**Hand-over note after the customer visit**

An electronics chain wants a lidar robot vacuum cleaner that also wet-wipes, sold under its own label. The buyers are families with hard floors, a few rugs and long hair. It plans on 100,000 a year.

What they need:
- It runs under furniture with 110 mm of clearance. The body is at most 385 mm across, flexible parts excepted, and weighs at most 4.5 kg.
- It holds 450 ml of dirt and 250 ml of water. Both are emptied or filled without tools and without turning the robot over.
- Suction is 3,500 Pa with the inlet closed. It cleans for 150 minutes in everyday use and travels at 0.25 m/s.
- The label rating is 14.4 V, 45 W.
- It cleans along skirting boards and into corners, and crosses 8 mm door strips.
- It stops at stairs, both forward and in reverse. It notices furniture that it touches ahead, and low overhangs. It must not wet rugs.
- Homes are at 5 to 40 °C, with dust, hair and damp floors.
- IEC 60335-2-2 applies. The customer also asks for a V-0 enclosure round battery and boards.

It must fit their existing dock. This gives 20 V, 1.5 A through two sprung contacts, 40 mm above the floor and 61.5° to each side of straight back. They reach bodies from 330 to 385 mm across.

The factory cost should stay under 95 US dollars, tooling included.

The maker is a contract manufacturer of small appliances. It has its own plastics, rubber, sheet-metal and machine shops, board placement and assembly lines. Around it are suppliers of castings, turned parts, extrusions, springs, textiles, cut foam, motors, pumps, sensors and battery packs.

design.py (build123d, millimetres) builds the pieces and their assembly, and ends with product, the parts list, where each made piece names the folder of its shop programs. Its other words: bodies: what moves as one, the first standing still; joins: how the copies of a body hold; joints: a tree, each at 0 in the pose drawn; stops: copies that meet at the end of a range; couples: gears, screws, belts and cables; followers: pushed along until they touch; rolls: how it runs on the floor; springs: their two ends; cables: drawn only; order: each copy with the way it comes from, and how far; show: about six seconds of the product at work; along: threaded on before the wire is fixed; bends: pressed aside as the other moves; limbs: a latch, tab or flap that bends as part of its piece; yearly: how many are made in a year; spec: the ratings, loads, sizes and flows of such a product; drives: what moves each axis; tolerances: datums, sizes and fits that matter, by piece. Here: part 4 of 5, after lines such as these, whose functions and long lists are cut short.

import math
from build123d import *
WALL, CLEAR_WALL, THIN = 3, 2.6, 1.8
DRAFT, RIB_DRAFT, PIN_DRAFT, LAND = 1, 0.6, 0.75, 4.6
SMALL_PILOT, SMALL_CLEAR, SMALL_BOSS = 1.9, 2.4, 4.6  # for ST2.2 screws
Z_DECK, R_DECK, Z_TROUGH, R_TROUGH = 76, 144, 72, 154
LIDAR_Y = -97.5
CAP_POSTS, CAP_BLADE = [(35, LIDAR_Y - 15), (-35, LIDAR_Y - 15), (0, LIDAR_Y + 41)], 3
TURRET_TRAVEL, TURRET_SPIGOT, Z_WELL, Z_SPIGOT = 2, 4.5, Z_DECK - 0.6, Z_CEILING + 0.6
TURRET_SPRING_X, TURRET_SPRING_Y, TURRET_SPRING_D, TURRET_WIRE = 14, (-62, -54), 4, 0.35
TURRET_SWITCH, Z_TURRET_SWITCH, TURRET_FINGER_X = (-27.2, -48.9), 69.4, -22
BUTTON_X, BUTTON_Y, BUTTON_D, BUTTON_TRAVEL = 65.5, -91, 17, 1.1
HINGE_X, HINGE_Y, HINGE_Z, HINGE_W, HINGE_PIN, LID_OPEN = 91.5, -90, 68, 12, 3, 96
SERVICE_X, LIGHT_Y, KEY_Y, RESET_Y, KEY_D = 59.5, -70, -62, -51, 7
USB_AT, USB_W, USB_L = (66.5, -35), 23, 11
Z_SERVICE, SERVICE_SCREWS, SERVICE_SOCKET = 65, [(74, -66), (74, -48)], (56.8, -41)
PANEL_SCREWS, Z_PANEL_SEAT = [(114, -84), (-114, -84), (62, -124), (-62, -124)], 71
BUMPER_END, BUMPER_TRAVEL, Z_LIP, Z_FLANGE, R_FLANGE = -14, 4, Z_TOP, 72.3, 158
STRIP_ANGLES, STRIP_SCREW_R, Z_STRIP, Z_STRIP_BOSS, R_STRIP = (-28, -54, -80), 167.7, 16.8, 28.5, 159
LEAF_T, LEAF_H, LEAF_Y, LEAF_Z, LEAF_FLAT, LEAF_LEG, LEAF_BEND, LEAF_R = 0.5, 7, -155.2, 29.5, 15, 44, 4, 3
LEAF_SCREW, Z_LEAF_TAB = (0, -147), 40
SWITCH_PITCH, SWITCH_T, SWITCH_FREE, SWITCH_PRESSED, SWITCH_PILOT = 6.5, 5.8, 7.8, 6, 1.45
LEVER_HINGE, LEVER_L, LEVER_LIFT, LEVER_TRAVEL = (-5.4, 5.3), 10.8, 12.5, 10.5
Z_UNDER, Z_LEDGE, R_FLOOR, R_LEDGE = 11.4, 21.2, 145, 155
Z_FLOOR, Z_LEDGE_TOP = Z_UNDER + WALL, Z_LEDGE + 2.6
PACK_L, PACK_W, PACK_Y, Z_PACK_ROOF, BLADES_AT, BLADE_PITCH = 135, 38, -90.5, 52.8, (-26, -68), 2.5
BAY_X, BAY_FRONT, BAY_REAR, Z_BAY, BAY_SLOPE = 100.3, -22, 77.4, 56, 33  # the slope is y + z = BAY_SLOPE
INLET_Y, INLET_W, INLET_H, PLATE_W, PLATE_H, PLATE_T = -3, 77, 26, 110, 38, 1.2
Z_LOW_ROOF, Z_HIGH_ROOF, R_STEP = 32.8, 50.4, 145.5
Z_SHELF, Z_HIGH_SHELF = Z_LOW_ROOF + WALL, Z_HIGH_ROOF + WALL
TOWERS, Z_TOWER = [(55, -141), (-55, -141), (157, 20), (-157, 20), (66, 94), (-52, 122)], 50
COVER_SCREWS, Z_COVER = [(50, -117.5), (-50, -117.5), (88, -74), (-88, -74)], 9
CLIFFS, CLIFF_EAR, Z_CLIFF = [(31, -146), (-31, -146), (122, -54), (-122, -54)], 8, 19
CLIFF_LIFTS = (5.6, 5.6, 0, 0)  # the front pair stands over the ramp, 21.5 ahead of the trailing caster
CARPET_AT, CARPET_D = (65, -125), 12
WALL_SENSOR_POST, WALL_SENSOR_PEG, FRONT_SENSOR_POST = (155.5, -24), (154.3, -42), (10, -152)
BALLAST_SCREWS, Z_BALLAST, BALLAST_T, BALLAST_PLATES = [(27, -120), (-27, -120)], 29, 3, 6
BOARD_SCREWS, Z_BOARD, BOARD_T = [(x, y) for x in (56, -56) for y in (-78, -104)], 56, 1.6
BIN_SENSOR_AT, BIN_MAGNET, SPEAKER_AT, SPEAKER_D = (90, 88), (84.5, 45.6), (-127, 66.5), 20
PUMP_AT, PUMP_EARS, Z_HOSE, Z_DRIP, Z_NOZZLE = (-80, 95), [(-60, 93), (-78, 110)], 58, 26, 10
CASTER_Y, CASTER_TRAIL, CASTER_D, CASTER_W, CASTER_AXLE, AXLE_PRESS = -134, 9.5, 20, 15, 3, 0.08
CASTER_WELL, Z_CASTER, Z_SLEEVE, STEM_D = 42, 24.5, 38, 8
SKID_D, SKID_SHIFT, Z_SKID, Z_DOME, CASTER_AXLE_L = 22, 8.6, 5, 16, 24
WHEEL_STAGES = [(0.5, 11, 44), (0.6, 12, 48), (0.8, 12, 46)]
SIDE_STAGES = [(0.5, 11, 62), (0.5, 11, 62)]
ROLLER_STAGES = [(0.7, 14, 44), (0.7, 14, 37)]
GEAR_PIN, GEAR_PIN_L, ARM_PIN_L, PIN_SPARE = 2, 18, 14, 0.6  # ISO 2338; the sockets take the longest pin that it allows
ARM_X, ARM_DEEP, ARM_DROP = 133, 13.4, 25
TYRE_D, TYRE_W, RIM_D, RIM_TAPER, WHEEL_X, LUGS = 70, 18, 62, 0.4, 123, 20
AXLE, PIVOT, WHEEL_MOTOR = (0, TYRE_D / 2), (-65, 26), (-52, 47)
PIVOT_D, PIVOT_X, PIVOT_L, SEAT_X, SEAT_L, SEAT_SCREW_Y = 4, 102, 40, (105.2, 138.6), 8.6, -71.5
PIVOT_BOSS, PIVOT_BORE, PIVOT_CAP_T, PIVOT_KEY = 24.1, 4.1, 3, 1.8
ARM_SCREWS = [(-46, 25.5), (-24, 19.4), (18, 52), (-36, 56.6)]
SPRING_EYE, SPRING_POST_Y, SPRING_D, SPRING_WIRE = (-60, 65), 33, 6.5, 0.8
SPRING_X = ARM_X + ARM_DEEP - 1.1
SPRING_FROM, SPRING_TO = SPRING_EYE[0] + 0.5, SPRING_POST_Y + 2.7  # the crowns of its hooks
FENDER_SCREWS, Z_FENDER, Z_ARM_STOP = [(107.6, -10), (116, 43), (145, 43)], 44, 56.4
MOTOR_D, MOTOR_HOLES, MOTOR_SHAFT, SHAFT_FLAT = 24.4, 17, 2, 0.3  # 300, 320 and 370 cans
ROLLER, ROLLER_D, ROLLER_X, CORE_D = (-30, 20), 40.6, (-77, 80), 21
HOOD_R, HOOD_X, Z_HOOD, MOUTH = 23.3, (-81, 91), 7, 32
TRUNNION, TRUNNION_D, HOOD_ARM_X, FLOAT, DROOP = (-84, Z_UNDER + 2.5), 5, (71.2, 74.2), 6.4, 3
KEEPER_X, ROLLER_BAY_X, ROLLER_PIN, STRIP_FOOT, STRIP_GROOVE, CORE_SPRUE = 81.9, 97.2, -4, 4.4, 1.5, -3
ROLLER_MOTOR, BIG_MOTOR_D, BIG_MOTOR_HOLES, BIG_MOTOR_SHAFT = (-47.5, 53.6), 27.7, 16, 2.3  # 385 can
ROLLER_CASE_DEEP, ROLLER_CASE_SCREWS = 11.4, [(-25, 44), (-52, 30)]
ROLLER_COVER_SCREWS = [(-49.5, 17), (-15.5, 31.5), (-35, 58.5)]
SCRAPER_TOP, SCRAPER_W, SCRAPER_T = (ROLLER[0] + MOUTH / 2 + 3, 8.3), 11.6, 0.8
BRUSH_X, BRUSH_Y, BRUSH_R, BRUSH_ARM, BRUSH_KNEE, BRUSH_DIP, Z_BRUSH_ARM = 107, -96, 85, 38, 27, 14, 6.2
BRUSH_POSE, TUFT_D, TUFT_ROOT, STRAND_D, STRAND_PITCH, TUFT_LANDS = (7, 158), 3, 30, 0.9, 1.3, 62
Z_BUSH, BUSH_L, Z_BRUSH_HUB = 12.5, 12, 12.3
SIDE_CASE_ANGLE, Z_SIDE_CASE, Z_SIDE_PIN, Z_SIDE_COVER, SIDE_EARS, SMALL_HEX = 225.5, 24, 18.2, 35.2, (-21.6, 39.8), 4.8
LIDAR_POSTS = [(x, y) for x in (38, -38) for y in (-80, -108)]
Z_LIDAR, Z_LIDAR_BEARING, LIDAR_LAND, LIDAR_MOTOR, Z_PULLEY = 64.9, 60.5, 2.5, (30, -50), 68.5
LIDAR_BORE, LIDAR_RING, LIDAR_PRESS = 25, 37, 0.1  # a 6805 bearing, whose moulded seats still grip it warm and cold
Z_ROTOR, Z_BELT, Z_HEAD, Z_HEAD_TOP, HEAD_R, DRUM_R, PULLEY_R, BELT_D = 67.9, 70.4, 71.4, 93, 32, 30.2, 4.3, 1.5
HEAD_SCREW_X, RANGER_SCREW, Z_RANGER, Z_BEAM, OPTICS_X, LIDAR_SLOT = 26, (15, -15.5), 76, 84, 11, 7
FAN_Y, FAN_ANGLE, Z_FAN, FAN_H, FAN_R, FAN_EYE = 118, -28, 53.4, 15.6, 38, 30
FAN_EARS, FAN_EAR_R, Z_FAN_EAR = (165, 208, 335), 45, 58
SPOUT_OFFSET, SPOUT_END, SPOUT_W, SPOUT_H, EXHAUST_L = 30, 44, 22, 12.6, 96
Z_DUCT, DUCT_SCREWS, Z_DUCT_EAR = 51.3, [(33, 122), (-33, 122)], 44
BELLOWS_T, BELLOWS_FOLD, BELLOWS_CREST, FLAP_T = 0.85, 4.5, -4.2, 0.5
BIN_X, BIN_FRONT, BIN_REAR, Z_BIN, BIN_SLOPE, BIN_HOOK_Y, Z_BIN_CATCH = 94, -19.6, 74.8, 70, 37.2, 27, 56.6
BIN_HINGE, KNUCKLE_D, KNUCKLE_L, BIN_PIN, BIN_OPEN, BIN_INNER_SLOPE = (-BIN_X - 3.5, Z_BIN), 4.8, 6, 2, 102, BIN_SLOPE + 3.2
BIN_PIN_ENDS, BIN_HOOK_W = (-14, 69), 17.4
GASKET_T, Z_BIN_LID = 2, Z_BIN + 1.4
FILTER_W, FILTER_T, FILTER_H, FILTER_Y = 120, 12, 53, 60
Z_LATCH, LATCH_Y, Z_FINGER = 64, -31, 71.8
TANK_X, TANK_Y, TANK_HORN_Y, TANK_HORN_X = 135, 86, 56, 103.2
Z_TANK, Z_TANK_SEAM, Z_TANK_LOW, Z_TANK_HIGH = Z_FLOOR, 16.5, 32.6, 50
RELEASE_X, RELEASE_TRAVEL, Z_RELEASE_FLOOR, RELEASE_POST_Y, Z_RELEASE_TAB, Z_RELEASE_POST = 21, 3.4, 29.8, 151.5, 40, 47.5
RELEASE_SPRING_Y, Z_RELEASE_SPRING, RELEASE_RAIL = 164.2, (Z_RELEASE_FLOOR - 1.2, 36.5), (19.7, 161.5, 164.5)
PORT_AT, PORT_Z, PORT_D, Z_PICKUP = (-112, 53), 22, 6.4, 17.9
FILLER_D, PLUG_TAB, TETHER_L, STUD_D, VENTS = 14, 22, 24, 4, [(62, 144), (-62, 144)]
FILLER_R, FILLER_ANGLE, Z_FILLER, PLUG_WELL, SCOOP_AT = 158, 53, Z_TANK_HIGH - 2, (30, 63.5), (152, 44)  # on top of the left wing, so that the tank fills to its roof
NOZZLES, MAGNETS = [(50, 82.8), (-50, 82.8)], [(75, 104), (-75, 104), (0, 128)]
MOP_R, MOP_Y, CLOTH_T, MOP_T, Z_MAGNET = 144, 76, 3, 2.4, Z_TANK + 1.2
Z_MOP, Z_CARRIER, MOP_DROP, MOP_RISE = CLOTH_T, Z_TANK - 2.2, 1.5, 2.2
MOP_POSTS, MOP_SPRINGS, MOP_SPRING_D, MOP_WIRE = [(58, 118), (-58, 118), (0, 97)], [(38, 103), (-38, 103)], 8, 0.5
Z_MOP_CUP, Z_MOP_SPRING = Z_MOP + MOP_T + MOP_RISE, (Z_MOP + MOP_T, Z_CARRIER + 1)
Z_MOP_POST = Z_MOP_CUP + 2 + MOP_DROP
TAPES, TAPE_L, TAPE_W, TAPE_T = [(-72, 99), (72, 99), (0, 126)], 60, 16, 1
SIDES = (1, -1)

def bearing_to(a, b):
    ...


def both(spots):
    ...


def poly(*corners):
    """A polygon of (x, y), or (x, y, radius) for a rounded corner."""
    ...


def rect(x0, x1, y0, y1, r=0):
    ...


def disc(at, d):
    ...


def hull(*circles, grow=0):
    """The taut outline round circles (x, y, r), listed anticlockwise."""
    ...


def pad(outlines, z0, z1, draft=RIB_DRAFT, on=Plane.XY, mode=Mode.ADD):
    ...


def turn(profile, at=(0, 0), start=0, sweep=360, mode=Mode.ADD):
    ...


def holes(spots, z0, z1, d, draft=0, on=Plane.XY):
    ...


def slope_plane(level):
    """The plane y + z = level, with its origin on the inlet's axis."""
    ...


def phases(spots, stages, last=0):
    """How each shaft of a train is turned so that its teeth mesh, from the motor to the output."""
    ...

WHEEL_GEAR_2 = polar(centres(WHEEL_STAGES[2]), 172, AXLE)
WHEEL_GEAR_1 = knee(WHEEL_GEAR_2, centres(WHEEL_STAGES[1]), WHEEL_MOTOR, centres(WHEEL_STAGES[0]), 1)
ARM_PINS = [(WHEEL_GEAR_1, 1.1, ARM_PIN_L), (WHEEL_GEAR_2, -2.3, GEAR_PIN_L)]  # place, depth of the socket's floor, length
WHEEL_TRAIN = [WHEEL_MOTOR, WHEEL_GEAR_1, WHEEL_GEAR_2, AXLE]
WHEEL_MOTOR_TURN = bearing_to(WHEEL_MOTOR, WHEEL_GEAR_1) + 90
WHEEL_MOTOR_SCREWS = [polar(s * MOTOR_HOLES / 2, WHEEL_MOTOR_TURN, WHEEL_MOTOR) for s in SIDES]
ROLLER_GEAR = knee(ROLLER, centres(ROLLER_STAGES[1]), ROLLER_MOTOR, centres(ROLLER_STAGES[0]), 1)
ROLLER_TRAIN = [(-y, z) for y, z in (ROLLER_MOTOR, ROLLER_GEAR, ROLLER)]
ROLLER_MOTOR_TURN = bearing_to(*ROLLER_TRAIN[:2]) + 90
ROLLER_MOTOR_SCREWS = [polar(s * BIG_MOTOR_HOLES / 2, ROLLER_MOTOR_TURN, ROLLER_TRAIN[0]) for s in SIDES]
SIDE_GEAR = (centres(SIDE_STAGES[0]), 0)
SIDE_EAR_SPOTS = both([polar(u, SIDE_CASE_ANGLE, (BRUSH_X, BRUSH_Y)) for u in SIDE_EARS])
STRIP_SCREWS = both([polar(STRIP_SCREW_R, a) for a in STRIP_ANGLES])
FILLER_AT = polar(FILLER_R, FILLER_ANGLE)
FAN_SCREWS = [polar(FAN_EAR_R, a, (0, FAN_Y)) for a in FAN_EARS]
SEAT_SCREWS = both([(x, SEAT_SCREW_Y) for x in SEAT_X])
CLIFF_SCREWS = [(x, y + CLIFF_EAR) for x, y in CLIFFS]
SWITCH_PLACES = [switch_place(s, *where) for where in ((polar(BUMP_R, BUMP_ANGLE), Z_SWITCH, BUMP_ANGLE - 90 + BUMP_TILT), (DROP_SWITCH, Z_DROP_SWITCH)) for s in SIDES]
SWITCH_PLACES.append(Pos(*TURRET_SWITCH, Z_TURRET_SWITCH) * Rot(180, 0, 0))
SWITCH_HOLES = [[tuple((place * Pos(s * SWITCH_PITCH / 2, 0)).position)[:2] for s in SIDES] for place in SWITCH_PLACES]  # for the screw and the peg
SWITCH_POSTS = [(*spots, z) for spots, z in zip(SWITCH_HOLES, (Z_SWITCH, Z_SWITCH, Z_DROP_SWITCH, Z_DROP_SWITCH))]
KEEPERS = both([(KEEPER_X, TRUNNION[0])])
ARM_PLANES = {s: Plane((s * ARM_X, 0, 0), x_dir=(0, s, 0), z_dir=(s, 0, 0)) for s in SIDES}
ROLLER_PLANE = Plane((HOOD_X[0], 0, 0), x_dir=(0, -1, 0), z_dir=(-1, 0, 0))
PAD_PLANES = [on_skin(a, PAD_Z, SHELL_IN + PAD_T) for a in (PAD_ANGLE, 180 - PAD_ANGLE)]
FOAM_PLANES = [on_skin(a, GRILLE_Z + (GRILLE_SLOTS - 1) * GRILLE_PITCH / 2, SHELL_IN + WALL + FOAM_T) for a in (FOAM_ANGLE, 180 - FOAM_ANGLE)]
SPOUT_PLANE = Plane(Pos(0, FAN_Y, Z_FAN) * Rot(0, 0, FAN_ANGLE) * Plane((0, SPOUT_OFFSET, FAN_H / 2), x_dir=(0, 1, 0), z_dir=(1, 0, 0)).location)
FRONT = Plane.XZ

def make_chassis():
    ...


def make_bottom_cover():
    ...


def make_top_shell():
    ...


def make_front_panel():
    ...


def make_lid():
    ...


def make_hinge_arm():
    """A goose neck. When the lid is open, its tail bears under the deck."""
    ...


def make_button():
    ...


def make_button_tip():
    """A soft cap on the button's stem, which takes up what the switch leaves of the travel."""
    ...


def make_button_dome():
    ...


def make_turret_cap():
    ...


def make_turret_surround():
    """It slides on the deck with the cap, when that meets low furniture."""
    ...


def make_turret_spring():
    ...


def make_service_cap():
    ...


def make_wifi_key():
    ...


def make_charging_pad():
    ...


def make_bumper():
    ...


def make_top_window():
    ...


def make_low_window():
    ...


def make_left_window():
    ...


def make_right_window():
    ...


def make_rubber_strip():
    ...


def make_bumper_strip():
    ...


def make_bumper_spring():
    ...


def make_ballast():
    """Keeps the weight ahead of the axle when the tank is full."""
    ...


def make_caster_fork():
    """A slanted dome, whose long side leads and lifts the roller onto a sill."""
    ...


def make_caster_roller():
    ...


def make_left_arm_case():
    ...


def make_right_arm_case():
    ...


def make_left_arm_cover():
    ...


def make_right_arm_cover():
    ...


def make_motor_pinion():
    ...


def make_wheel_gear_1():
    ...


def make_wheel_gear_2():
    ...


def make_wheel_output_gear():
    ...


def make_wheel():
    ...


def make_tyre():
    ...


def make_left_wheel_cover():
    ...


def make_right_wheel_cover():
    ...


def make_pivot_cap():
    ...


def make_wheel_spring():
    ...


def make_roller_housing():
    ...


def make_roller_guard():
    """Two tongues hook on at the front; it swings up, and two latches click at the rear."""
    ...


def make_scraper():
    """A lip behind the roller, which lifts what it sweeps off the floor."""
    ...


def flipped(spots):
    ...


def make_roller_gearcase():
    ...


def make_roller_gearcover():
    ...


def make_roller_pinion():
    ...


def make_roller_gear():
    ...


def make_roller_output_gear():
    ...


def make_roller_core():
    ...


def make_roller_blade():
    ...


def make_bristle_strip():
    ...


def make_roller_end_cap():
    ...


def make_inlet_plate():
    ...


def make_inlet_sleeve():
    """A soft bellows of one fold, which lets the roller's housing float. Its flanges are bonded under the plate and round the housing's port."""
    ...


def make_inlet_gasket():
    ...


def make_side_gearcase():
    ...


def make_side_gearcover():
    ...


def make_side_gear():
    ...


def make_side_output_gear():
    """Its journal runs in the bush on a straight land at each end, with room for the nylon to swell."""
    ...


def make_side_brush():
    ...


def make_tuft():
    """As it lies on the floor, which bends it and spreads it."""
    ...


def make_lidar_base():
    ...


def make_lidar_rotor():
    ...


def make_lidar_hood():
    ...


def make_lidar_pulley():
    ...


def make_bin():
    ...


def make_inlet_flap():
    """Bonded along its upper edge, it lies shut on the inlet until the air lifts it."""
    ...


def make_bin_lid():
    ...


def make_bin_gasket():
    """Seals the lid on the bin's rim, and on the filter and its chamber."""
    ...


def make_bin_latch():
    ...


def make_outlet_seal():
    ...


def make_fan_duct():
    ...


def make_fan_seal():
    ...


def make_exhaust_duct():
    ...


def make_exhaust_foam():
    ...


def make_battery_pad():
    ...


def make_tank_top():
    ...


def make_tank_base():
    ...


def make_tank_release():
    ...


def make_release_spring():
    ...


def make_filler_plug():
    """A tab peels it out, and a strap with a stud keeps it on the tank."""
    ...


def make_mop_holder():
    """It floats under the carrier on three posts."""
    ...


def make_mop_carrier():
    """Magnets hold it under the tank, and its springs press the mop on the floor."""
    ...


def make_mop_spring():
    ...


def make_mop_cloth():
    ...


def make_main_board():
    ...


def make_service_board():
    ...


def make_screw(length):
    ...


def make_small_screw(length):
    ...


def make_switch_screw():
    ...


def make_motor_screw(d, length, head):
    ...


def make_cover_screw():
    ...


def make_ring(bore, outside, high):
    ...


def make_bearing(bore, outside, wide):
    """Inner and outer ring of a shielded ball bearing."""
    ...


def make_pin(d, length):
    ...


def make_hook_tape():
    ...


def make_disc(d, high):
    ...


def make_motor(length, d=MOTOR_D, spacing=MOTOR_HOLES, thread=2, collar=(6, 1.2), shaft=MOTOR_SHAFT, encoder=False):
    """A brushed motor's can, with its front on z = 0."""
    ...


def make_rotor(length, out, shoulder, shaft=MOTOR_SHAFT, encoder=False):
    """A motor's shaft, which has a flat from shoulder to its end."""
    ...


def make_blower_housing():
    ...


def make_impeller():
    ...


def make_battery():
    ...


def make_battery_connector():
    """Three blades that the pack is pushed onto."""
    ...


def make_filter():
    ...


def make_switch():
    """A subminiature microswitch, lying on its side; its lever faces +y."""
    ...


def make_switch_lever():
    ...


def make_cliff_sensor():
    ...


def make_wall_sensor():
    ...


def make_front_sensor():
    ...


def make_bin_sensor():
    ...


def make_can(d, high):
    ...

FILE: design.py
def make_ranger():
    """Laser, lens and line imager on their board."""
    with BuildPart() as ranger:
        pad(rect(-20, 20, -19.5, 17, 5), Z_RANGER, Z_RANGER + 1.6, 0)
        pad(rect(-18, 18, -12, 7, 2), Z_RANGER + 1.6, Z_BEAM + 5.5, 0)
        pad([disc((OPTICS_X, Z_BEAM), 10), disc((-OPTICS_X, Z_BEAM), 6)], -7, -22, 0, FRONT)
        holes(both([RANGER_SCREW]), Z_RANGER, Z_RANGER + 2, SMALL_CLEAR)
    return ranger.part


def make_belt():
    cord = lambda grow: hull((0, LIDAR_Y, DRUM_R), (*LIDAR_MOTOR, PULLEY_R), grow=grow)
    with BuildPart() as belt:
        path = cord(BELT_D / 2).outer_wire().moved(Pos(0, 0, Z_BELT))
        sweep(disc((0, 0), BELT_D).moved(Plane(path @ 0, z_dir=path % 0).location), path)
    return belt.part


def make_pump():
    x, y = PUMP_AT
    ear = Z_SHELF + 6
    with BuildPart() as pump:
        pad(rect(x - 14, x + 2, y - 9, y + 9, 3), Z_SHELF + 1, Z_HOSE + 3, 0)
        pad(disc((y, Z_SHELF + 11), 15.4), x + 2, x + 15, 0, Plane.YZ)
        pad([hull((*at, 3.2), (x - 2, y, 4)) for at in PUMP_EARS], ear, ear + 1.6, 0)
        pad(disc((y, Z_HOSE), 3), x - 18, x + 6, 0, Plane.YZ)  # barbs
        holes(PUMP_EARS, ear, ear + 2, SMALL_CLEAR)
    return pump.part


def barb(low):
    turn(poly((0, low), (2, low), (2, Z_LOW_ROOF - 1), (2.6, Z_LOW_ROOF - 1), (2.6, Z_LOW_ROOF), (2, Z_LOW_ROOF), (2, Z_SHELF + 1), (1.5, Z_SHELF + 1.5),
        (1.5, Z_SHELF + 6), (0, Z_SHELF + 6)))


def make_nozzle(tee):
    """A drip nozzle with a barb at its side; a tee is fed from above as well."""
    with BuildPart() as nozzle:
        barb(Z_NOZZLE)
        pad(disc((0, Z_DRIP), 3), 0, 7, 0, Plane.YZ)
        if not tee:
            split(bisect_by=Plane.XY.offset(Z_SHELF + 1.5), keep=Keep.BOTTOM)
        holes([(0, 0)], 0, Z_NOZZLE + 1, 0.5)  # shares the flow between the two
        holes([(0, 0)], Z_NOZZLE + 1, Z_SHELF + 6 if tee else Z_DRIP + 1, 1.6)
        holes([(0, Z_DRIP)], 0, 7, 1.5, on=Plane.YZ)
    return nozzle.part


def make_elbow():
    with BuildPart() as elbow:
        barb(PORT_Z - 2.2)
        pad(disc((0, PORT_Z), 3.5), 0, -10, 0, FRONT)  # opens the tank's valve
        holes([(0, 0)], PORT_Z - 0.8, Z_SHELF + 6, 1.6)
        holes([(0, PORT_Z)], 0, -10, 1.5, on=FRONT)
    return elbow.part


def make_tank_valve():
    """A cross-slit valve, as the coupling holds it open; it shuts when the tank is drawn out."""
    r = PORT_D / 2 + 0.15
    with BuildPart() as valve:
        turn(poly((2.1, 0.8), (4.2, 0.8), (4.2, 0), (r, 0), (r, -2.7), (r + 0.45, -2.9), (r + 0.45, -3.3), (2.4, -5.6), (1.6, -5.6), (1.6, 0.2)))
    return valve.part


# ---- Placing
FLIP = Rot(180, 0, 0)
WHEEL_MOTOR_L, SIDE_MOTOR_L, LIDAR_MOTOR_L, ROLLER_MOTOR_L = 31, 18.4, 12.3, 37.8
WHEEL_PINION, SIDE_PINION, ROLLER_PINION = 3.3, 2.4, 6.1  # from their motors' faces
ROLLER_POSE = 45
WHEEL_TURNS = {s: phases([(s * y, z) for y, z in WHEEL_TRAIN], WHEEL_STAGES) for s in SIDES}
ROLLER_TURNS = phases(ROLLER_TRAIN, ROLLER_STAGES, -ROLLER_POSE)
SIDE_ANGLES = {1: SIDE_CASE_ANGLE, -1: 180 - SIDE_CASE_ANGLE}
SIDE_TURNS = {s: phases([(0, 0), SIDE_GEAR, (0, 0)], SIDE_STAGES, pose - SIDE_ANGLES[s]) for s, pose in zip(SIDES, BRUSH_POSE)}
Z_SIDE_MOTOR = Z_SIDE_COVER + THIN
FAN_PLACE = Pos(0, FAN_Y, Z_FAN) * Rot(0, 0, FAN_ANGLE)
LIDAR_PLACE = Pos(0, LIDAR_Y, 0)
WALL_SENSOR_PLACES = [Pos(*at, Z_FENDER) * Rot(0, 0, bearing_to(at, peg) + 90) for at, peg in zip(both([WALL_SENSOR_POST]), both([WALL_SENSOR_PEG]))]


def across(x, spot):
    """A place whose z runs along +x through (y, z)."""
    return Plane((x, *spot), x_dir=(0, 1, 0), z_dir=(1, 0, 0)).location


def on_arm(side, spot=(0, 0), depth=0, angle=0):
    return ARM_PLANES[side].location * Pos(side * spot[0], spot[1], depth) * Rot(0, 0, angle)


def on_roller_case(spot=(0, 0), depth=0, angle=0):
    return ROLLER_PLANE.location * Pos(*spot, depth) * Rot(0, 0, angle)

def on_side(side, spot=(0, 0), z=0, angle=0):
    return Pos(side * BRUSH_X, BRUSH_Y, z) * Rot(0, 0, SIDE_ANGLES[side]) * Pos(*spot) * Rot(0, 0, angle)


def on_spout(reach):
    return SPOUT_PLANE.offset(reach).location


def facing_front(x, y, z):
    return Pos(x, y, z) * Rot(90, 0, 0)


if __name__ == "__main__":
    screw_9, screw_13, screw_19, screw_25 = map(make_screw, (9.5, 13, 19, 25))
    small_6, small_9, small_16 = map(make_small_screw, (6.5, 9.5, 16))
    washer, large_washer = make_ring(2.7, 6, 0.5), make_ring(2.7, 8, 0.8)
    m2, m2_5, m3 = make_motor_screw(2, 4, 4), make_motor_screw(2.5, 4, 5), make_motor_screw(3, 5, 5.6)
    cover_screw, switch_screw, button_tip, exhaust_foam, vent = make_cover_screw(), make_switch_screw(), make_button_tip(), make_exhaust_foam(), make_disc(8, 0.3)
    wheel_bearing, roller_bearing, lidar_bearing = make_bearing(10, 19, 5), make_bearing(8, 16, 5), make_bearing(LIDAR_BORE, LIDAR_RING, 7)
    short_pin, long_pin, pin_3, pivot_shaft = make_pin(GEAR_PIN, ARM_PIN_L), make_pin(GEAR_PIN, GEAR_PIN_L), make_pin(3, 20), make_pin(PIVOT_D, PIVOT_L)
    hinge_arm, button, dome, charging_pad, ballast = make_hinge_arm(), make_button(), make_button_dome(), make_charging_pad(), make_ballast()
    pinion, gear_1, gear_2, output_gear = make_motor_pinion(), make_wheel_gear_1(), make_wheel_gear_2(), make_wheel_output_gear()
    wheel, tyre, pivot_cap, wheel_spring = make_wheel(), make_tyre(), make_pivot_cap(), make_wheel_spring()
    wheel_motor, wheel_rotor = make_motor(WHEEL_MOTOR_L, thread=3, collar=(6.4, 1.2), encoder=True), make_rotor(WHEEL_MOTOR_L, 8, WHEEL_PINION, encoder=True)
    side_case, side_cover, side_gear, side_output = make_side_gearcase(), make_side_gearcover(), make_side_gear(), make_side_output_gear()
    side_motor, side_rotor, bush, brush, tuft = make_motor(SIDE_MOTOR_L), make_rotor(SIDE_MOTOR_L, 7, SIDE_PINION), make_ring(6, 10, BUSH_L), make_side_brush(), make_tuft()
    blade, bristles, battery_pad, magnet = make_roller_blade(), make_bristle_strip(), make_battery_pad(), make_disc(8, 3)
    switch, lever, cliff_sensor, wall_sensor = make_switch(), make_switch_lever(), make_cliff_sensor(), make_wall_sensor()
    turret_spring, mop_spring, hook_tape, bin_pin = make_turret_spring(), make_mop_spring(), make_hook_tape(), make_pin(BIN_PIN, 2 * KNUCKLE_L)
    here, buttons, brushes = Location(), both([(BUTTON_X, BUTTON_Y)]), [on_side(s, angle=SIDE_TURNS[s][2]) for s in SIDES]
    assembly = Compound(children=[
        here * make_chassis(),  # Chassis-1
        here * make_bottom_cover(),  # Bottom cover-1
        *[Pos(*at, Z_COVER) * FLIP * cover_screw for at in COVER_SCREWS],  # Cover screw
        here * make_top_shell(),  # Top shell-1
        *[Pos(*at, Z_TOWER - WALL) * FLIP * screw_13 for at in TOWERS],  # Shell screw
        here * make_front_panel(),  # Front panel-1
        *[Pos(*at, Z_PANEL_SEAT - THIN) * FLIP * small_6 for at in PANEL_SCREWS],  # Panel screw
        here * make_lid(),  # Lid-1
        *[across(s * HINGE_X, (HINGE_Y, HINGE_Z)) * hinge_arm for s in SIDES],  # Hinge arm
        *[across(s * HINGE_X - 10, (HINGE_Y, HINGE_Z)) * pin_3 for s in SIDES],  # Hinge pin
        *[Pos(*at) * button for at in buttons],  # Button
        *[Pos(*at) * dome for at in buttons],  # Button dome
        *[Pos(*at) * button_tip for at in buttons],  # Button tip
        here * make_turret_cap(),  # Turret cap-1
        here * make_turret_surround(),  # Turret surround-1
        *[Pos(*at, Z_SPIGOT - 0.5) * washer for at in CAP_POSTS],  # Turret washer
        *[Pos(*at, Z_SPIGOT - 0.5) * FLIP * small_16 for at in CAP_POSTS],  # Turret screw
        *[facing_front(s * TURRET_SPRING_X, TURRET_SPRING_Y[1], Z_WELL) * turret_spring for s in SIDES],  # Turret spring
        Pos(*USB_AT) * make_service_cap(),  # Service cap-1
        Pos(SERVICE_X, KEY_Y) * make_wifi_key(),  # WiFi key-1
        Pos(0, 0, Z_SERVICE) * make_service_board(),  # Service board-1
        *[Pos(*at, Z_SERVICE) * FLIP * small_6 for at in SERVICE_SCREWS],  # Service screw
        *[plane.location * charging_pad for plane in PAD_PLANES],  # Charging pad
        here * make_bumper(),  # Bumper-1
        here * make_rubber_strip(),  # Rubber strip-1
        here * make_top_window(),  # Top window-1
        here * make_low_window(),  # Low window-1
        here * make_left_window(),  # Left window-1
        here * make_right_window(),  # Right window-1
        here * make_bumper_strip(),  # Bumper strip-1
        *[Pos(*at, Z_STRIP + THIN + 0.6) * FLIP * small_6 for at in STRIP_SCREWS],  # Strip screw
        here * make_bumper_spring(),  # Bumper spring-1
        Pos(*LEAF_SCREW, Z_LEAF_TAB + LEAF_T) * screw_9,  # Spring screw-1
        *[place * switch for place in SWITCH_PLACES],  # Switch
        *[place * lever for place in SWITCH_PLACES],  # Switch lever
        *[Pos(*at, z + SWITCH_T) * switch_screw for at, _, z in SWITCH_POSTS],  # Switch screw
        Pos(*SWITCH_HOLES[4][0], Z_TURRET_SWITCH - SWITCH_T) * FLIP * switch_screw,  # Switch screw-5
        *[Pos(0, 0, Z_BALLAST + k * BALLAST_T) * ballast for k in range(BALLAST_PLATES)],  # Ballast
        *[Pos(*at, Z_BALLAST + BALLAST_PLATES * BALLAST_T) * screw_25 for at in BALLAST_SCREWS],  # Ballast screw
        Pos(0, CASTER_Y) * make_caster_fork(),  # Caster fork-1
        across(0, (CASTER_Y - CASTER_TRAIL, CASTER_D / 2)) * make_caster_roller(),  # Caster roller-1
        across(-CASTER_AXLE_L / 2, (CASTER_Y - CASTER_TRAIL, CASTER_D / 2)) * make_pin(CASTER_AXLE, CASTER_AXLE_L),  # Caster axle-1
        Pos(0, CASTER_Y, Z_SLEEVE + 0.2) * make_ring(3.2, 9, 0.8),  # Caster washer-1
        Pos(0, CASTER_Y, Z_SLEEVE + 1) * screw_9,  # Caster screw-1
        on_arm(1) * make_left_arm_case(),  # Left arm case-1
        on_arm(-1) * make_right_arm_case(),  # Right arm case-1
        on_arm(1) * make_left_arm_cover(),  # Left arm cover-1
        on_arm(-1) * make_right_arm_cover(),  # Right arm cover-1
        *[on_arm(s, at, ARM_DEEP + THIN) * small_9 for s in SIDES for at in ARM_SCREWS],  # Arm screw
        *[on_arm(s, WHEEL_MOTOR, 0, s * WHEEL_MOTOR_TURN) * wheel_motor for s in SIDES],  # Wheel motor
        *[on_arm(s, WHEEL_MOTOR, 0, WHEEL_TURNS[s][0]) * wheel_rotor for s in SIDES],  # Wheel rotor
        *[on_arm(s, at, THIN) * m3 for s in SIDES for at in WHEEL_MOTOR_SCREWS],  # Wheel motor screw
        *[on_arm(s, WHEEL_MOTOR, WHEEL_PINION, WHEEL_TURNS[s][0]) * pinion for s in SIDES],  # Motor pinion
        *[on_arm(s, WHEEL_GEAR_1, 0, WHEEL_TURNS[s][1]) * gear_1 for s in SIDES],  # Wheel gear 1
        *[on_arm(s, WHEEL_GEAR_2, 0, WHEEL_TURNS[s][2]) * gear_2 for s in SIDES],  # Wheel gear 2
        *[on_arm(s, AXLE) * output_gear for s in SIDES],  # Wheel output gear
        *[on_arm(s, *ARM_PINS[0][:2]) * short_pin for s in SIDES],  # Arm gear pin
        *[on_arm(s, AXLE, -6) * wheel_bearing[0] for s in SIDES],  # Wheel bearing inner
        *[on_arm(s, AXLE, -6) * wheel_bearing[1] for s in SIDES],  # Wheel bearing outer
        *[on_arm(s, AXLE, WHEEL_X - ARM_X) * wheel for s in SIDES],  # Wheel
        *[on_arm(s, AXLE, WHEEL_X - ARM_X) * tyre for s in SIDES],  # Tyre
        *[on_arm(s, AXLE, WHEEL_X - ARM_X - 5) * FLIP * screw_9 for s in SIDES],  # Wheel screw
        *[on_arm(s, PIVOT, PIVOT_X - ARM_X) * pivot_shaft for s in SIDES],  # Pivot shaft
        *[Pos(*at, PIVOT[1] + PIVOT_D / 2) * pivot_cap for at in SEAT_SCREWS],  # Pivot cap
        *[Pos(*at, PIVOT[1] + PIVOT_D / 2 + PIVOT_CAP_T) * screw_9 for at in SEAT_SCREWS],  # Pivot screw
        here * make_left_wheel_cover(),  # Left wheel cover-1
        here * make_right_wheel_cover(),  # Right wheel cover-1
        *[Pos(*at, Z_FENDER + 2) * screw_9 for at in both(FENDER_SCREWS)],  # Wheel cover screw
        *[facing_front(s * SPRING_X, SPRING_TO, SPRING_EYE[1]) * wheel_spring for s in SIDES],  # Wheel spring
        *[on_side(s) * side_case for s in SIDES],  # Side gearcase
        *[on_side(s) * side_cover for s in SIDES],  # Side gearcover
        *[Pos(*at, Z_SIDE_MOTOR) * screw_19 for at in SIDE_EAR_SPOTS],  # Side drive screw
        *[on_side(s, z=Z_SIDE_MOTOR, angle=90) * FLIP * side_motor for s in SIDES],  # Side motor
        *[on_side(s, z=Z_SIDE_MOTOR, angle=SIDE_TURNS[s][0]) * FLIP * side_rotor for s in SIDES],  # Side rotor
        *[on_side(s, (0, k * MOTOR_HOLES / 2), Z_SIDE_COVER) * FLIP * m2 for s in SIDES for k in SIDES],  # Side motor screw
        *[on_side(s, z=Z_SIDE_MOTOR - SIDE_PINION, angle=SIDE_TURNS[s][0]) * FLIP * pinion for s in SIDES],  # Motor pinion
        *[on_side(s, SIDE_GEAR, 0, SIDE_TURNS[s][1]) * side_gear for s in SIDES],  # Side gear
        *[on_side(s, SIDE_GEAR, Z_SIDE_PIN) * long_pin for s in SIDES],  # Gear pin
        *[place * side_output for place in brushes],  # Side output gear
        *[on_side(s, z=Z_BUSH) * bush for s in SIDES],  # Side bush
        *[place * brush for place in brushes],  # Side brush
        *[place * Rot(0, 0, 120 * k) * tuft for place in brushes for k in range(3)],  # Tuft
        *[on_side(s, z=5) * FLIP * small_9 for s in SIDES],  # Brush screw
        here * make_roller_housing(),  # Roller housing-1
        *[Pos(*at, Z_UNDER - 0.8) * large_washer for at in KEEPERS],  # Trunnion washer
        *[Pos(*at, Z_UNDER - 0.8) * FLIP * small_6 for at in KEEPERS],  # Trunnion screw
        here * make_roller_guard(),  # Roller guard-1
        Pos(0, *SCRAPER_TOP) * Rot(45, 0, 0) * make_scraper(),  # Scraper-1
        on_roller_case() * make_roller_gearcase(),  # Roller gearcase-1
        on_roller_case() * make_roller_gearcover(),  # Roller gearcover-1
        *[on_roller_case(at, THIN) * screw_9 for at in flipped(ROLLER_CASE_SCREWS)],  # Roller case screw
        *[on_roller_case(at, ROLLER_CASE_DEEP + 1.6) * small_6 for at in flipped(ROLLER_COVER_SCREWS)],  # Roller cover screw
        on_roller_case(ROLLER_TRAIN[0], 0, ROLLER_MOTOR_TURN) * make_motor(ROLLER_MOTOR_L, BIG_MOTOR_D, BIG_MOTOR_HOLES, 2.5, (10, 2), BIG_MOTOR_SHAFT),  # Roller motor-1
        on_roller_case(ROLLER_TRAIN[0], 0, ROLLER_TURNS[0]) * make_rotor(ROLLER_MOTOR_L, 11.2, ROLLER_PINION, BIG_MOTOR_SHAFT),  # Roller rotor-1
        *[on_roller_case(at, THIN - 0.4) * m2_5 for at in ROLLER_MOTOR_SCREWS],  # Roller motor screw
        on_roller_case(ROLLER_TRAIN[0], ROLLER_PINION, ROLLER_TURNS[0]) * make_roller_pinion(),  # Roller pinion-1
        on_roller_case(ROLLER_TRAIN[1], 0, ROLLER_TURNS[1]) * make_roller_gear(),  # Roller gear-1
        on_roller_case(ROLLER_TRAIN[1], ROLLER_PIN) * long_pin,  # Gear pin
        *[on_arm(s, *ARM_PINS[1][:2]) * long_pin for s in SIDES],  # Gear pin
        on_roller_case(ROLLER_TRAIN[2], 0, ROLLER_TURNS[2]) * make_roller_output_gear(),  # Roller output gear-1
        *[place * roller_bearing[0] for place in (on_roller_case(ROLLER_TRAIN[2], -4.2), across(ROLLER_X[1] - 5, ROLLER))],  # Roller bearing inner
        *[place * roller_bearing[1] for place in (on_roller_case(ROLLER_TRAIN[2], -4.2), across(ROLLER_X[1] - 5, ROLLER))],  # Roller bearing outer
        across(0, ROLLER) * Rot(0, 0, ROLLER_POSE) * make_roller_core(),  # Roller core-1
        *[across(0, ROLLER) * Rot(0, 0, ROLLER_POSE + a) * blade for a in (0, 180)],  # Roller blade
        *[across(0, ROLLER) * Rot(0, 0, ROLLER_POSE + a) * bristles for a in (90, 270)],  # Bristle strip
        across(ROLLER_X[1], ROLLER) * make_roller_end_cap(),  # Roller end cap-1
        slope_plane(BAY_SLOPE).location * make_inlet_plate(),  # Inlet plate-1
        slope_plane(BAY_SLOPE).location * make_inlet_sleeve(),  # Inlet sleeve-1
        slope_plane(BAY_SLOPE).location * make_inlet_gasket(),  # Inlet gasket-1
        here * make_lidar_base(),  # Lidar base-1
        *[Pos(*at, Z_LIDAR + THIN) * screw_9 for at in LIDAR_POSTS],  # Lidar screw
        Pos(0, LIDAR_Y, Z_LIDAR_BEARING) * lidar_bearing[0],  # Lidar bearing inner-1
        Pos(0, LIDAR_Y, Z_LIDAR_BEARING) * lidar_bearing[1],  # Lidar bearing outer-1
        Pos(0, LIDAR_Y, Z_LIDAR_BEARING - 0.5) * make_ring(5, 19, 3.4),  # Fixed coil-1
        Pos(0, LIDAR_Y, Z_LIDAR_BEARING + 3.6) * make_ring(5, 21, 3.4),  # Turning coil-1
        LIDAR_PLACE * make_lidar_rotor(),  # Lidar rotor-1
        LIDAR_PLACE * make_ranger(),  # Range finder-1
        *[LIDAR_PLACE * Pos(*at, Z_RANGER + 1.6) * small_6 for at in both([RANGER_SCREW])],  # Range finder screw
        LIDAR_PLACE * make_lidar_hood(),  # Lidar hood-1
        *[LIDAR_PLACE * Pos(s * HEAD_SCREW_X, 0, Z_ROTOR + 2) * FLIP * small_9 for s in SIDES],  # Hood screw
        Pos(*LIDAR_MOTOR, Z_LIDAR) * make_motor(LIDAR_MOTOR_L),  # Lidar motor-1
        Pos(*LIDAR_MOTOR, Z_LIDAR) * make_rotor(LIDAR_MOTOR_L, 8, Z_PULLEY - Z_LIDAR),  # Lidar motor rotor-1
        *[Pos(LIDAR_MOTOR[0] + s * MOTOR_HOLES / 2, LIDAR_MOTOR[1], Z_LIDAR + THIN) * m2 for s in SIDES],  # Lidar motor screw
        Pos(*LIDAR_MOTOR) * make_lidar_pulley(),  # Lidar pulley-1
        here * make_belt(),  # Lidar belt-1
        here * make_bin(),  # Bin-1
        here * make_bin_lid(),  # Bin lid-1
        *[facing_front(BIN_HINGE[0], y, BIN_HINGE[1]) * bin_pin for y in (BIN_PIN_ENDS[0] + 2 * KNUCKLE_L, BIN_PIN_ENDS[1])],  # Bin hinge pin
        slope_plane(BIN_INNER_SLOPE).location * make_inlet_flap(),  # Inlet flap-1
        Pos(0, 0, Z_BIN_LID - GASKET_T) * make_bin_gasket(),  # Bin gasket-1
        facing_front(0, FILTER_Y, Z_FLOOR + CLEAR_WALL + FILTER_H / 2) * make_filter(),  # Filter-1
        Pos(0, BIN_REAR, Z_BIN) * Rot(-RIB_DRAFT, 0, 0) * Pos(0, 0, (Z_SHELF + Z_DUCT) / 2 - Z_BIN) * Rot(-90, 0, 0) * make_outlet_seal(),  # Outlet seal-1
        here * make_bin_latch(),  # Bin latch-1
        Pos(0, LATCH_Y, Z_LATCH - 2) * FLIP * small_6,  # Latch screw-1
        here * make_fan_duct(),  # Fan duct-1
        *[Pos(*at, Z_DUCT_EAR + 2) * screw_9 for at in DUCT_SCREWS],  # Duct screw
        Pos(0, FAN_Y, Z_DUCT) * make_fan_seal(),  # Fan seal-1
        FAN_PLACE * make_blower_housing(),  # Blower housing-1
        FAN_PLACE * make_impeller(),  # Blower impeller-1
        *[Pos(*at, Z_FAN_EAR + 2) * screw_9 for at in FAN_SCREWS],  # Blower screw
        on_spout(SPOUT_END - 9) * make_exhaust_duct(),  # Exhaust duct-1
        *[plane.location * exhaust_foam for plane in FOAM_PLANES],  # Exhaust foam
        here * make_tank_top(),  # Tank top-1
        here * make_tank_base(),  # Tank base-1
        here * make_tank_release(),  # Tank release-1
        Pos(0, RELEASE_SPRING_Y, Z_RELEASE_SPRING[0]) * make_release_spring(),  # Release spring-1
        Pos(0, RELEASE_POST_Y, Z_RELEASE_POST) * washer,  # Release washer-1
        Pos(0, RELEASE_POST_Y, Z_RELEASE_POST + 0.5) * small_9,  # Release screw-1
        Pos(*FILLER_AT, Z_FILLER) * Rot(0, 0, FILLER_ANGLE - 90) * make_filler_plug(),  # Filler plug-1
        facing_front(PORT_AT[0], TANK_HORN_Y + 0.05, PORT_Z) * make_tank_valve(),  # Tank valve-1
        *[Pos(*at, Z_TANK_HIGH - 0.4) * vent for at in VENTS],  # Tank vent
        *[Pos(*at, z) * magnet for z in (Z_MAGNET, Z_MAGNET - 3) for at in MAGNETS],  # Magnet
        facing_front(BIN_MAGNET[0], BIN_REAR + 1.6, BIN_MAGNET[1]) * magnet,  # Magnet-7
        here * make_mop_carrier(),  # Mop carrier-1
        here * make_mop_holder(),  # Mop holder-1
        *[Pos(*at, Z_MOP_SPRING[0]) * mop_spring for at in MOP_SPRINGS],  # Mop spring
        *[Pos(*at, Z_MOP_POST) * washer for at in MOP_POSTS],  # Mop washer
        *[Pos(*at, Z_MOP_POST + 0.5) * small_6 for at in MOP_POSTS],  # Mop screw
        *[Pos(*at, Z_MOP) * hook_tape for at in TAPES],  # Hook tape
        Pos(0, 0, Z_MOP - CLOTH_T) * make_mop_cloth(),  # Mop cloth-1
        here * make_pump(),  # Pump-1
        *[Pos(*at, Z_SHELF + 7.6) * small_6 for at in PUMP_EARS],  # Pump screw
        Pos(*PORT_AT) * make_elbow(),  # Tank coupling-1
        Pos(*NOZZLES[0]) * Rot(0, 0, 180) * make_nozzle(False),  # Drip nozzle-1
        Pos(*NOZZLES[1]) * make_nozzle(True),  # Drip tee-1
        Pos(0, PACK_Y, Z_UNDER + (PACK_W - 1) / 2) * make_battery(),  # Battery-1
        Pos(*BLADES_AT, Z_PACK_ROOF) * make_battery_connector(),  # Battery connector-1
        *[Pos(s * 35, PACK_Y, Z_UNDER + PACK_W - 1) * battery_pad for s in SIDES],  # Battery pad
        Pos(0, 0, Z_BOARD) * make_main_board(),  # Main board-1
        *[Pos(*at, Z_BOARD + BOARD_T) * small_6 for at in BOARD_SCREWS],  # Board screw
        *[Pos(*at, lift) * cliff_sensor for at, lift in zip(CLIFFS, CLIFF_LIFTS)],  # Floor sensor
        *[Pos(*at, Z_CLIFF + lift + 1.4) * small_6 for at, lift in zip(CLIFF_SCREWS, CLIFF_LIFTS)],  # Floor sensor screw

        *[place * wall_sensor for place in WALL_SENSOR_PLACES],  # Wall sensor
        here * make_front_sensor(),  # Front sensor-1
        *[Pos(*at, Z_FENDER + 2) * screw_9 for at in both([WALL_SENSOR_POST, FRONT_SENSOR_POST])],  # Sensor screw
        Pos(*CARPET_AT, Z_UNDER + 0.5) * make_can(CARPET_D, 9),  # Carpet sensor-1
        Pos(*BIN_SENSOR_AT, Z_SHELF + 6) * make_bin_sensor(),  # Bin sensor-1
        Pos(*BIN_SENSOR_AT, Z_SHELF + 7.6) * small_6,  # Bin sensor screw-1
        Pos(*SPEAKER_AT, Z_SHELF) * make_can(SPEAKER_D, 4),  # Speaker-1
    ])


# ---- The product
def copies(name, first, last=None):
    """Copies 1 to first, or first to last."""
    return [f"{name}-{k}" for k in (range(first, last + 1) if last else range(1, first + 1))]


def own(k, *names):
    return [f"{name}-{k}" for name in names]


def share(k, name, count):
    """The k-th module's share of a piece that each module has count of."""
    return copies(name, (k - 1) * count + 1, k * count)


def made(material, finish, *names, **more):
    return {name: {"folder": name.lower().replace(" ", "_"), "material": material, "finish": finish, **more} for name in names}


def standard(size, *names):
    return {name: {"bought": size} for name in names}


def unit(name, bought, material, finish, grams, **more):
    return {name: {"bought": bought, "material": material, "finish": finish, "grams": grams, **more}}


def motor(can, rotor, bought, grams, shaft, spacing=MOTOR_HOLES, d=2, pitch=0.4):
    threads = [{"male": False, "d": d, "pitch": pitch, "from": [s * spacing / 2, 0, 0], "to": [s * spacing / 2, 0, -d - 1]} for s in SIDES]
    return unit(can, bought, "steel", "zinc steel", grams - shaft, threads=threads) | unit(rotor, bought, "steel", "steel", shaft)


def hinge(name, on, at, axis, **more):
    return {"name": name, "type": "hinge", "on": on, "moves": name, "at": list(at), "axis": axis, **more}


def slide(name, on, at, axis, span, **more):
    return {"name": name, "type": "slide", "on": on, "moves": name, "at": list(at), "axis": axis, "range": span, **more}


def put(names, way=None, travel=60, **more):
    return {"put": names if type(names) is list else [names], **({"from": way, "travel": travel} if way else {}), **more}


def group(name, steps, way=None, travel=100, **more):
    return [{"group": name, "steps": steps}, put("@" + name, way, travel, **more)]


def gear_couples(shafts, stages, gears):
    """From the output back to the motor, each shaft follows the one that it drives."""
    return [{"follows": shafts[k], "drive": shafts[k + 1], "ratio": -wheel / pinion, "between": gears[k:k + 2]} for k, (_, pinion, wheel) in reversed(list(enumerate(stages)))]


X, Y, UP, DOWN = [1, 0, 0], [0, 1, 0], [0, 0, 1], [0, 0, -1]
INBOARD, AHEAD, SLOPE = [-1, 0, 0], [0, -1, 0], [0, 1, 1]
HANDS = [(1, 1, "left"), (2, -1, "right")]
BLACK, GLOSS, GREY, WHITE = "#252527 plastic", "#1d1d1f plastic", "#3c3d40 plastic", "#e9e6dc plastic"

pieces = (
    made("PC-ABS V0", BLACK, "Top shell", "Bottom cover")
    | made("PC-ABS V0", GREY, "Chassis", "Inlet plate", "Roller housing")
    | made("PC-ABS V0", BLACK, "Bumper", "Bumper strip", "Turret surround", "Lidar hood", "Lidar base", "Lidar rotor", "Roller end cap")
    | made("PC-ABS V0", GLOSS, "Front panel", "Turret cap")
    | made("PC V0", GLOSS, "Lid", "Hinge arm")
    | made("PC-ABS", GREY, "Wheel", "Roller guard", "Roller core", "Fan duct", "Mop holder", "Mop carrier")
    | made("PA6-GF30 V0", GREY, "Left arm case", "Right arm case", "Left arm cover", "Right arm cover", "Roller gearcase", "Roller gearcover", "Side gearcase", "Side gearcover",
        "Left wheel cover", "Right wheel cover", "Pivot cap")
    | made("PC", "clear", "Bin", "Bin lid", "Tank top", "Tank base")
    | made("PC V0", "#2c2c2e plastic", "Button")
    | made("PC V0", "#08080a plastic", "Top window", "Low window", "Left window", "Right window")
    | made("acetal (POM)", WHITE, "Wheel gear 1", "Wheel output gear", "Side gear", "Roller gear", "Lidar pulley")
    | made("acetal (POM)", BLACK, "Caster fork", "Tank release")
    | made("acetal (POM)", GREY, "Bin latch", flexible=True)
    | made("PA6", "#d9cfa8 plastic", "Motor pinion", "Wheel gear 2", "Side output gear", "Roller pinion", "Roller output gear")
    | made("PA6", BLACK, "Caster roller")
    | made("TPE", "black rubber", "Tyre", "Service cap", "WiFi key")
    | made("TPU", "#48494b plastic", "Side brush")
    | made("rubber NBR", "#303032 rubber", "Rubber strip", "Roller blade", "Scraper", "Inlet sleeve", "Inlet gasket", "Inlet flap", "Exhaust duct")
    | made("silicone", "grey rubber", "Button dome", "Button tip", "Filler plug")
    | made("foam", "#202020 foam", "Bin gasket", "Outlet seal", "Fan seal", "Exhaust foam", "Battery pad")  # soft polyurethane with an adhesive back; open-cell at the grilles
    | made("felt", "grey felt", "Mop cloth")
    | made("stainless spring steel 301", "stainless steel", "Bumper spring", flexible=True)
    | made("spring steel", "blackened steel", "Wheel spring")
    | made("stainless steel 304", "stainless steel", "Release spring", "Turret spring", "Mop spring")
    | made("brass C260", "nickel", "Charging pad")
    | made("steel DC01", "zinc steel", "Ballast")
    | made("FR4", "green", "Main board", "Service board")
    | standard("TAPPING 2.9x9.5", "Duct screw", "Spring screw", "Caster screw", "Wheel screw", "Pivot screw", "Wheel cover screw", "Roller case screw", "Lidar screw",
        "Blower screw", "Sensor screw")
    | standard("TAPPING 2.9x13", "Shell screw")
    | standard("TAPPING 2.9x19", "Side drive screw")
    | standard("TAPPING 2.9x25", "Ballast screw")
    | standard("TAPPING 2.2x6.5", "Panel screw", "Service screw", "Strip screw", "Roller cover screw", "Range finder screw", "Latch screw", "Floor sensor screw",
        "Pump screw", "Board screw", "Bin sensor screw", "Trunnion screw", "Mop screw")
    | standard("TAPPING 2.2x9.5", "Arm screw", "Brush screw", "Hood screw", "Release screw")
    | standard("TAPPING 2.2x16", "Turret screw")
    | standard("TAPPING 1.8x10", "Switch screw")
    | standard("ISO7045 M3x5", "Wheel motor screw")  # all motors' screws go in with thread locker
    | standard("ISO7045 M2x4", "Side motor screw", "Lidar motor screw")
    | standard("ISO7045 M2.5x4", "Roller motor screw")
    | standard("ISO2338 3x20", "Hinge pin")
    | standard("ISO2338 2x14", "Arm gear pin")
    | standard("ISO2338 2x18", "Gear pin")
    | standard("ISO2338 2x12", "Bin hinge pin")
    | standard("ISO2338 4x40", "Pivot shaft")
    | standard("ISO7089 M2.5", "Release washer", "Turret washer", "Mop washer")
    | standard("BEARING 6800", "Wheel bearing inner", "Wheel bearing outer")
    | standard("BEARING 688", "Roller bearing inner", "Roller bearing outer")
    | standard("BEARING 6805", "Lidar bearing inner", "Lidar bearing outer")
    | standard("MAGNET 8x3", "Magnet")
    | unit("Cover screw", "countersunk tapping screw ISO 7050 ST2.9 x 9.5", "steel", "blackened steel", 0.4,
        threads=[{"male": True, "d": 2.9, "pitch": -1.1, "from": [0, 0, -1.3], "to": [0, 0, -9.5]}])
    | unit("Caster axle", "knurled pin 3 x 24", "steel", "zinc steel", 1.3)  # its knurl stands 0.1 proud and isn't drawn
    | unit("Caster washer", "large washer ISO 7093 M3", "steel", "zinc steel", 0.35)
    | unit("Trunnion washer", "large washer ISO 7093 M2.5", "steel", "zinc steel", 0.3)
    | unit("Hook tape", "self-adhesive hook tape 16 x 60", "PA6", BLACK, 0.4)
    | unit("Side bush", "sintered bronze bush 6 x 10 x 12", "bronze", "bronze", 4)
    | motor("Wheel motor", "Wheel rotor", "brushed DC motor 370, 14.4 V 6700 rpm, 1.7 A stall, with Hall encoder", 60, 2, d=3, pitch=0.5)
    | motor("Side motor", "Side rotor", "brushed DC motor 320, 14.4 V 6000 rpm, 0.5 A stall", 30, 0.6)
    | motor("Lidar motor", "Lidar motor rotor", "brushed DC motor 300, 5 V 3500 rpm, 0.3 A stall", 22, 0.4)
    | motor("Roller motor", "Roller rotor", "brushed DC motor 385, 14.4 V 12 W 12000 rpm, 4 A stall", 76, 1.5, BIG_MOTOR_HOLES, 2.5, 0.45)
    | unit("Blower housing", "brushless blower motor 14.4 V 35 W, 18000 rpm open, 4000 Pa at 23500 rpm sealed, with driver", "PA6-GF30", WHITE, 140)
    | unit("Blower impeller", "brushless blower motor 14.4 V 35 W, 18000 rpm open, 4000 Pa at 23500 rpm sealed, with driver", "PA6-GF30", BLACK, 50)
    | unit("Battery", "lithium-ion pack 4S2P 18650, 14.4 V 5200 mAh, with protection and thermistor", "steel", "#1c6fd0 plastic", 400)
    | unit("Battery connector", "blade terminal block, 3 poles, 2.5 pitch, 7 A", "pbt", "black plastic", 1)
    | unit("Pump", "miniature peristaltic pump 5 V 1 W", "ABS", WHITE, 22)
    | unit("Tank coupling", "barbed bulkhead elbow, 3 mm", "PC", WHITE, 0.5)
    | unit("Drip nozzle", "barbed bulkhead nozzle, 3 mm, orifice 0.5", "PC", WHITE, 0.5)
    | unit("Drip tee", "barbed bulkhead tee with nozzle, 3 mm, orifice 0.5", "PC", WHITE, 0.5)
    | unit("Tank valve", "self-closing cross-slit valve for a 6.4 hole and a 3.5 spigot", "silicone", "grey rubber", 0.2)
    | unit("Tank vent", "self-adhesive watertight vent membrane, 8 round", "PET", WHITE, 0.02)
    | unit("Filter", "pleated HEPA filter cassette 120 x 53 x 12", "paper", "white", 22)
    | unit("Tuft", "nylon bristle bundle 3 x 55", "PA6", "#202022 plastic", 0.3, flexible=True)
    | unit("Bristle strip", "nylon strip brush 140 x 11", "PA6", "#18181a plastic", 4)
    | unit("Lidar belt", "round drive belt 1.5 mm, endless, 225 long", "polyurethane", "black rubber", 0.5, flexible=True)
    | unit("Range finder", "laser triangulation module 5 V 1 W, 0.15 to 8 m, with optical data link and index", "PC", BLACK, 24)
    | unit("Fixed coil", "inductive power coil on ferrite, 24 uH, transmitter 5 V 2 W, with photodiode", "copper", "copper", 5)
    | unit("Turning coil", "inductive power coil on ferrite, receiver 5 V 2 W, with capacitor and rectifier", "copper", "copper", 6)
    | unit("Switch", "subminiature microswitch with lever, 13 x 6, 3 A", "pbt", "black plastic", 0.5)
    | unit("Switch lever", "subminiature microswitch with lever, 13 x 6, 3 A", "stainless steel 301", "stainless steel", 0.1)
    | unit("Floor sensor", "infrared reflex sensor module 3.3 V", "PC", BLACK, 2)
    | unit("Wall sensor", "infrared distance sensor module 3.3 V", "PC", BLACK, 2)
    | unit("Front sensor", "infrared obstacle sensor and dock receiver module 3.3 V", "PC", BLACK, 7)
    | unit("Carpet sensor", "ultrasonic carpet sensor module 300 kHz, 3.3 V", "aluminium", "aluminium", 3)
    | unit("Bin sensor", "Hall switch module 3.3 V, 5 mT, on a bracket", "FR4", "green", 1)
    | unit("Speaker", "mylar voice speaker, 20 round, 8 ohm, 0.5 W", "steel", "zinc steel", 3)
)

bodies = {
    "frame": ["Chassis-1"],
    "lid": ["Lid-1", *copies("Hinge arm", 2)],
    "bumper": [*own(1, "Bumper", "Rubber strip", "Top window", "Low window", "Left window", "Right window", "Bumper strip"), *copies("Strip screw", 6)],
    "home button": own(1, "Button", "Button tip"),
    "power button": own(2, "Button", "Button tip"),
    "turret": [*own(1, "Turret cap", "Turret surround"), *copies("Turret screw", 3), *copies("Turret washer", 3)],
    "turret lever": ["Switch lever-5"],
    "caster": own(1, "Caster fork", "Caster axle", "Caster washer", "Caster screw"),
    "caster roller": ["Caster roller-1"],
    "roller housing": [*own(1, "Roller housing", "Roller guard", "Scraper", "Roller gearcase", "Roller gearcover", "Roller motor", "Roller end cap", "Roller bearing outer"),
        "Roller bearing inner-2", "Gear pin-3", *copies("Roller case screw", 2), *copies("Roller cover screw", 3), *copies("Roller motor screw", 2)],
    "roller": [*own(1, "Roller core", "Roller output gear", "Roller bearing inner"), "Roller bearing outer-2", *copies("Roller blade", 2), *copies("Bristle strip", 2)],
    "roller gear": ["Roller gear-1"],
    "roller motor": own(1, "Roller rotor", "Roller pinion"),
    "lidar": [*own(1, "Lidar rotor", "Lidar hood", "Range finder", "Turning coil", "Lidar bearing inner"), *copies("Range finder screw", 2), *copies("Hood screw", 2)],
    "lidar motor": own(1, "Lidar motor rotor", "Lidar pulley"),
    "fan": ["Blower impeller-1"],
    "bin": [*own(1, "Bin", "Filter", "Outlet seal", "Inlet flap"), *copies("Bin hinge pin", 2), "Magnet-7"],
    "bin lid": own(1, "Bin lid", "Bin gasket"),
    "tank": [*own(1, "Tank top", "Tank base", "Release washer", "Release screw", "Release spring", "Filler plug", "Tank valve", "Mop carrier"),
        *copies("Tank vent", 2), *copies("Magnet", 6), *copies("Mop spring", 2)],
    "mop": ["Mop holder-1", *copies("Mop washer", 3), *copies("Mop screw", 3), *copies("Hook tape", 3)],
    "mop cloth": ["Mop cloth-1"],
    "tank release": ["Tank release-1"],
}
joints = [
    hinge("lid", "frame", (0, HINGE_Y, HINGE_Z), X, range=[0, LID_OPEN], holds_by="hand"),  # its weight keeps it shut, and open past centre
    slide("bumper", "frame", (0, -R_FLANGE, 46), Y, [0, BUMPER_TRAVEL]),  # a blow on the flank moves it 1.5 sideways too
    slide("turret", "frame", (0, LIDAR_Y, Z_WELL), Y, [0, TURRET_TRAVEL]),
    hinge("turret lever", "frame", (SWITCH_PLACES[4] * Pos(*LEVER_HINGE, SWITCH_T / 2)).position, UP, range=[0, LEVER_TRAVEL]),
    *[slide(name, "frame", (s * BUTTON_X, BUTTON_Y, Z_DECK), DOWN, [0, BUTTON_TRAVEL], holds_by="hand")  # their domes return them
      for name, s in (("home button", 1), ("power button", -1))],
    hinge("caster", "frame", (0, CASTER_Y, Z_CASTER), UP),
    hinge("caster roller", "caster", (0, CASTER_Y - CASTER_TRAIL, CASTER_D / 2), X),
    hinge("roller housing", "frame", (0, *TRUNNION), X, range=[-DROOP, FLOAT], holds_by="load", lifted=True),  # its skids ride on the floor
    hinge("roller", "roller housing", (0, *ROLLER), X),
    hinge("roller gear", "roller housing", (HOOD_X[0] - 6, *ROLLER_GEAR), X),
    hinge("roller motor", "roller housing", (HOOD_X[0], *ROLLER_MOTOR), X),
    hinge("lidar", "frame", (0, LIDAR_Y, Z_LIDAR), UP),
    hinge("lidar motor", "frame", (*LIDAR_MOTOR, Z_LIDAR), UP),
    hinge("fan", "frame", (0, FAN_Y, Z_FAN + 10), UP),
    slide("bin", "frame", (0, 30, 45), UP, [0, 70], comes_out=True, after={"lid": LID_OPEN}, holds_by="hand"),  # at 0 its latch holds it
    hinge("bin lid", "bin", (BIN_HINGE[0], BIN_HOOK_Y, BIN_HINGE[1]), AHEAD, range=[0, BIN_OPEN], after={"lid": LID_OPEN, "bin": 70, "bin hook": 5}, holds_by=["Bin lid-1", "Bin-1"]),
    slide("tank", "frame", (0, TANK_Y, 24), Y, [0, 60], comes_out=True, after={"tank release": RELEASE_TRAVEL}, holds_by=["Tank release-1", "Chassis-1"]),
    slide("tank release", "tank", (0, RELEASE_POST_Y, Z_RELEASE_TAB), DOWN, [0, RELEASE_TRAVEL]),
    slide("mop", "tank", (0, MOP_SPRINGS[0][1], Z_MOP_CUP), UP, [-MOP_DROP, MOP_RISE], holds_by="load", lifted=True),  # the floor holds it up against its springs
    slide("mop cloth", "mop", (0, MOP_SPRINGS[0][1], Z_MOP), Y, [0, 70], loose=True),
]
limbs = [
    {"name": "bin hook", "of": "Bin lid-1", "box": [[BIN_X - 0.2, BIN_HOOK_Y - 9, Z_BIN_CATCH - 6], [BAY_X, BIN_HOOK_Y + 9, Z_BIN_LID - 0.2]], "at": [BIN_X + 1.8, BIN_HOOK_Y, Z_BIN_LID],
     "axis": AHEAD, "range": [0, 5]},
    {"name": "inlet flap", "of": "Inlet flap-1", "box": [[-INLET_W, -INLET_H / 2, -1], [INLET_W, INLET_H / 2, 2]],
     "at": list(slope_plane(BIN_INNER_SLOPE).from_local_coords((0, -INLET_H / 2, FLAP_T / 2))), "axis": X, "range": [0, 60]},
]
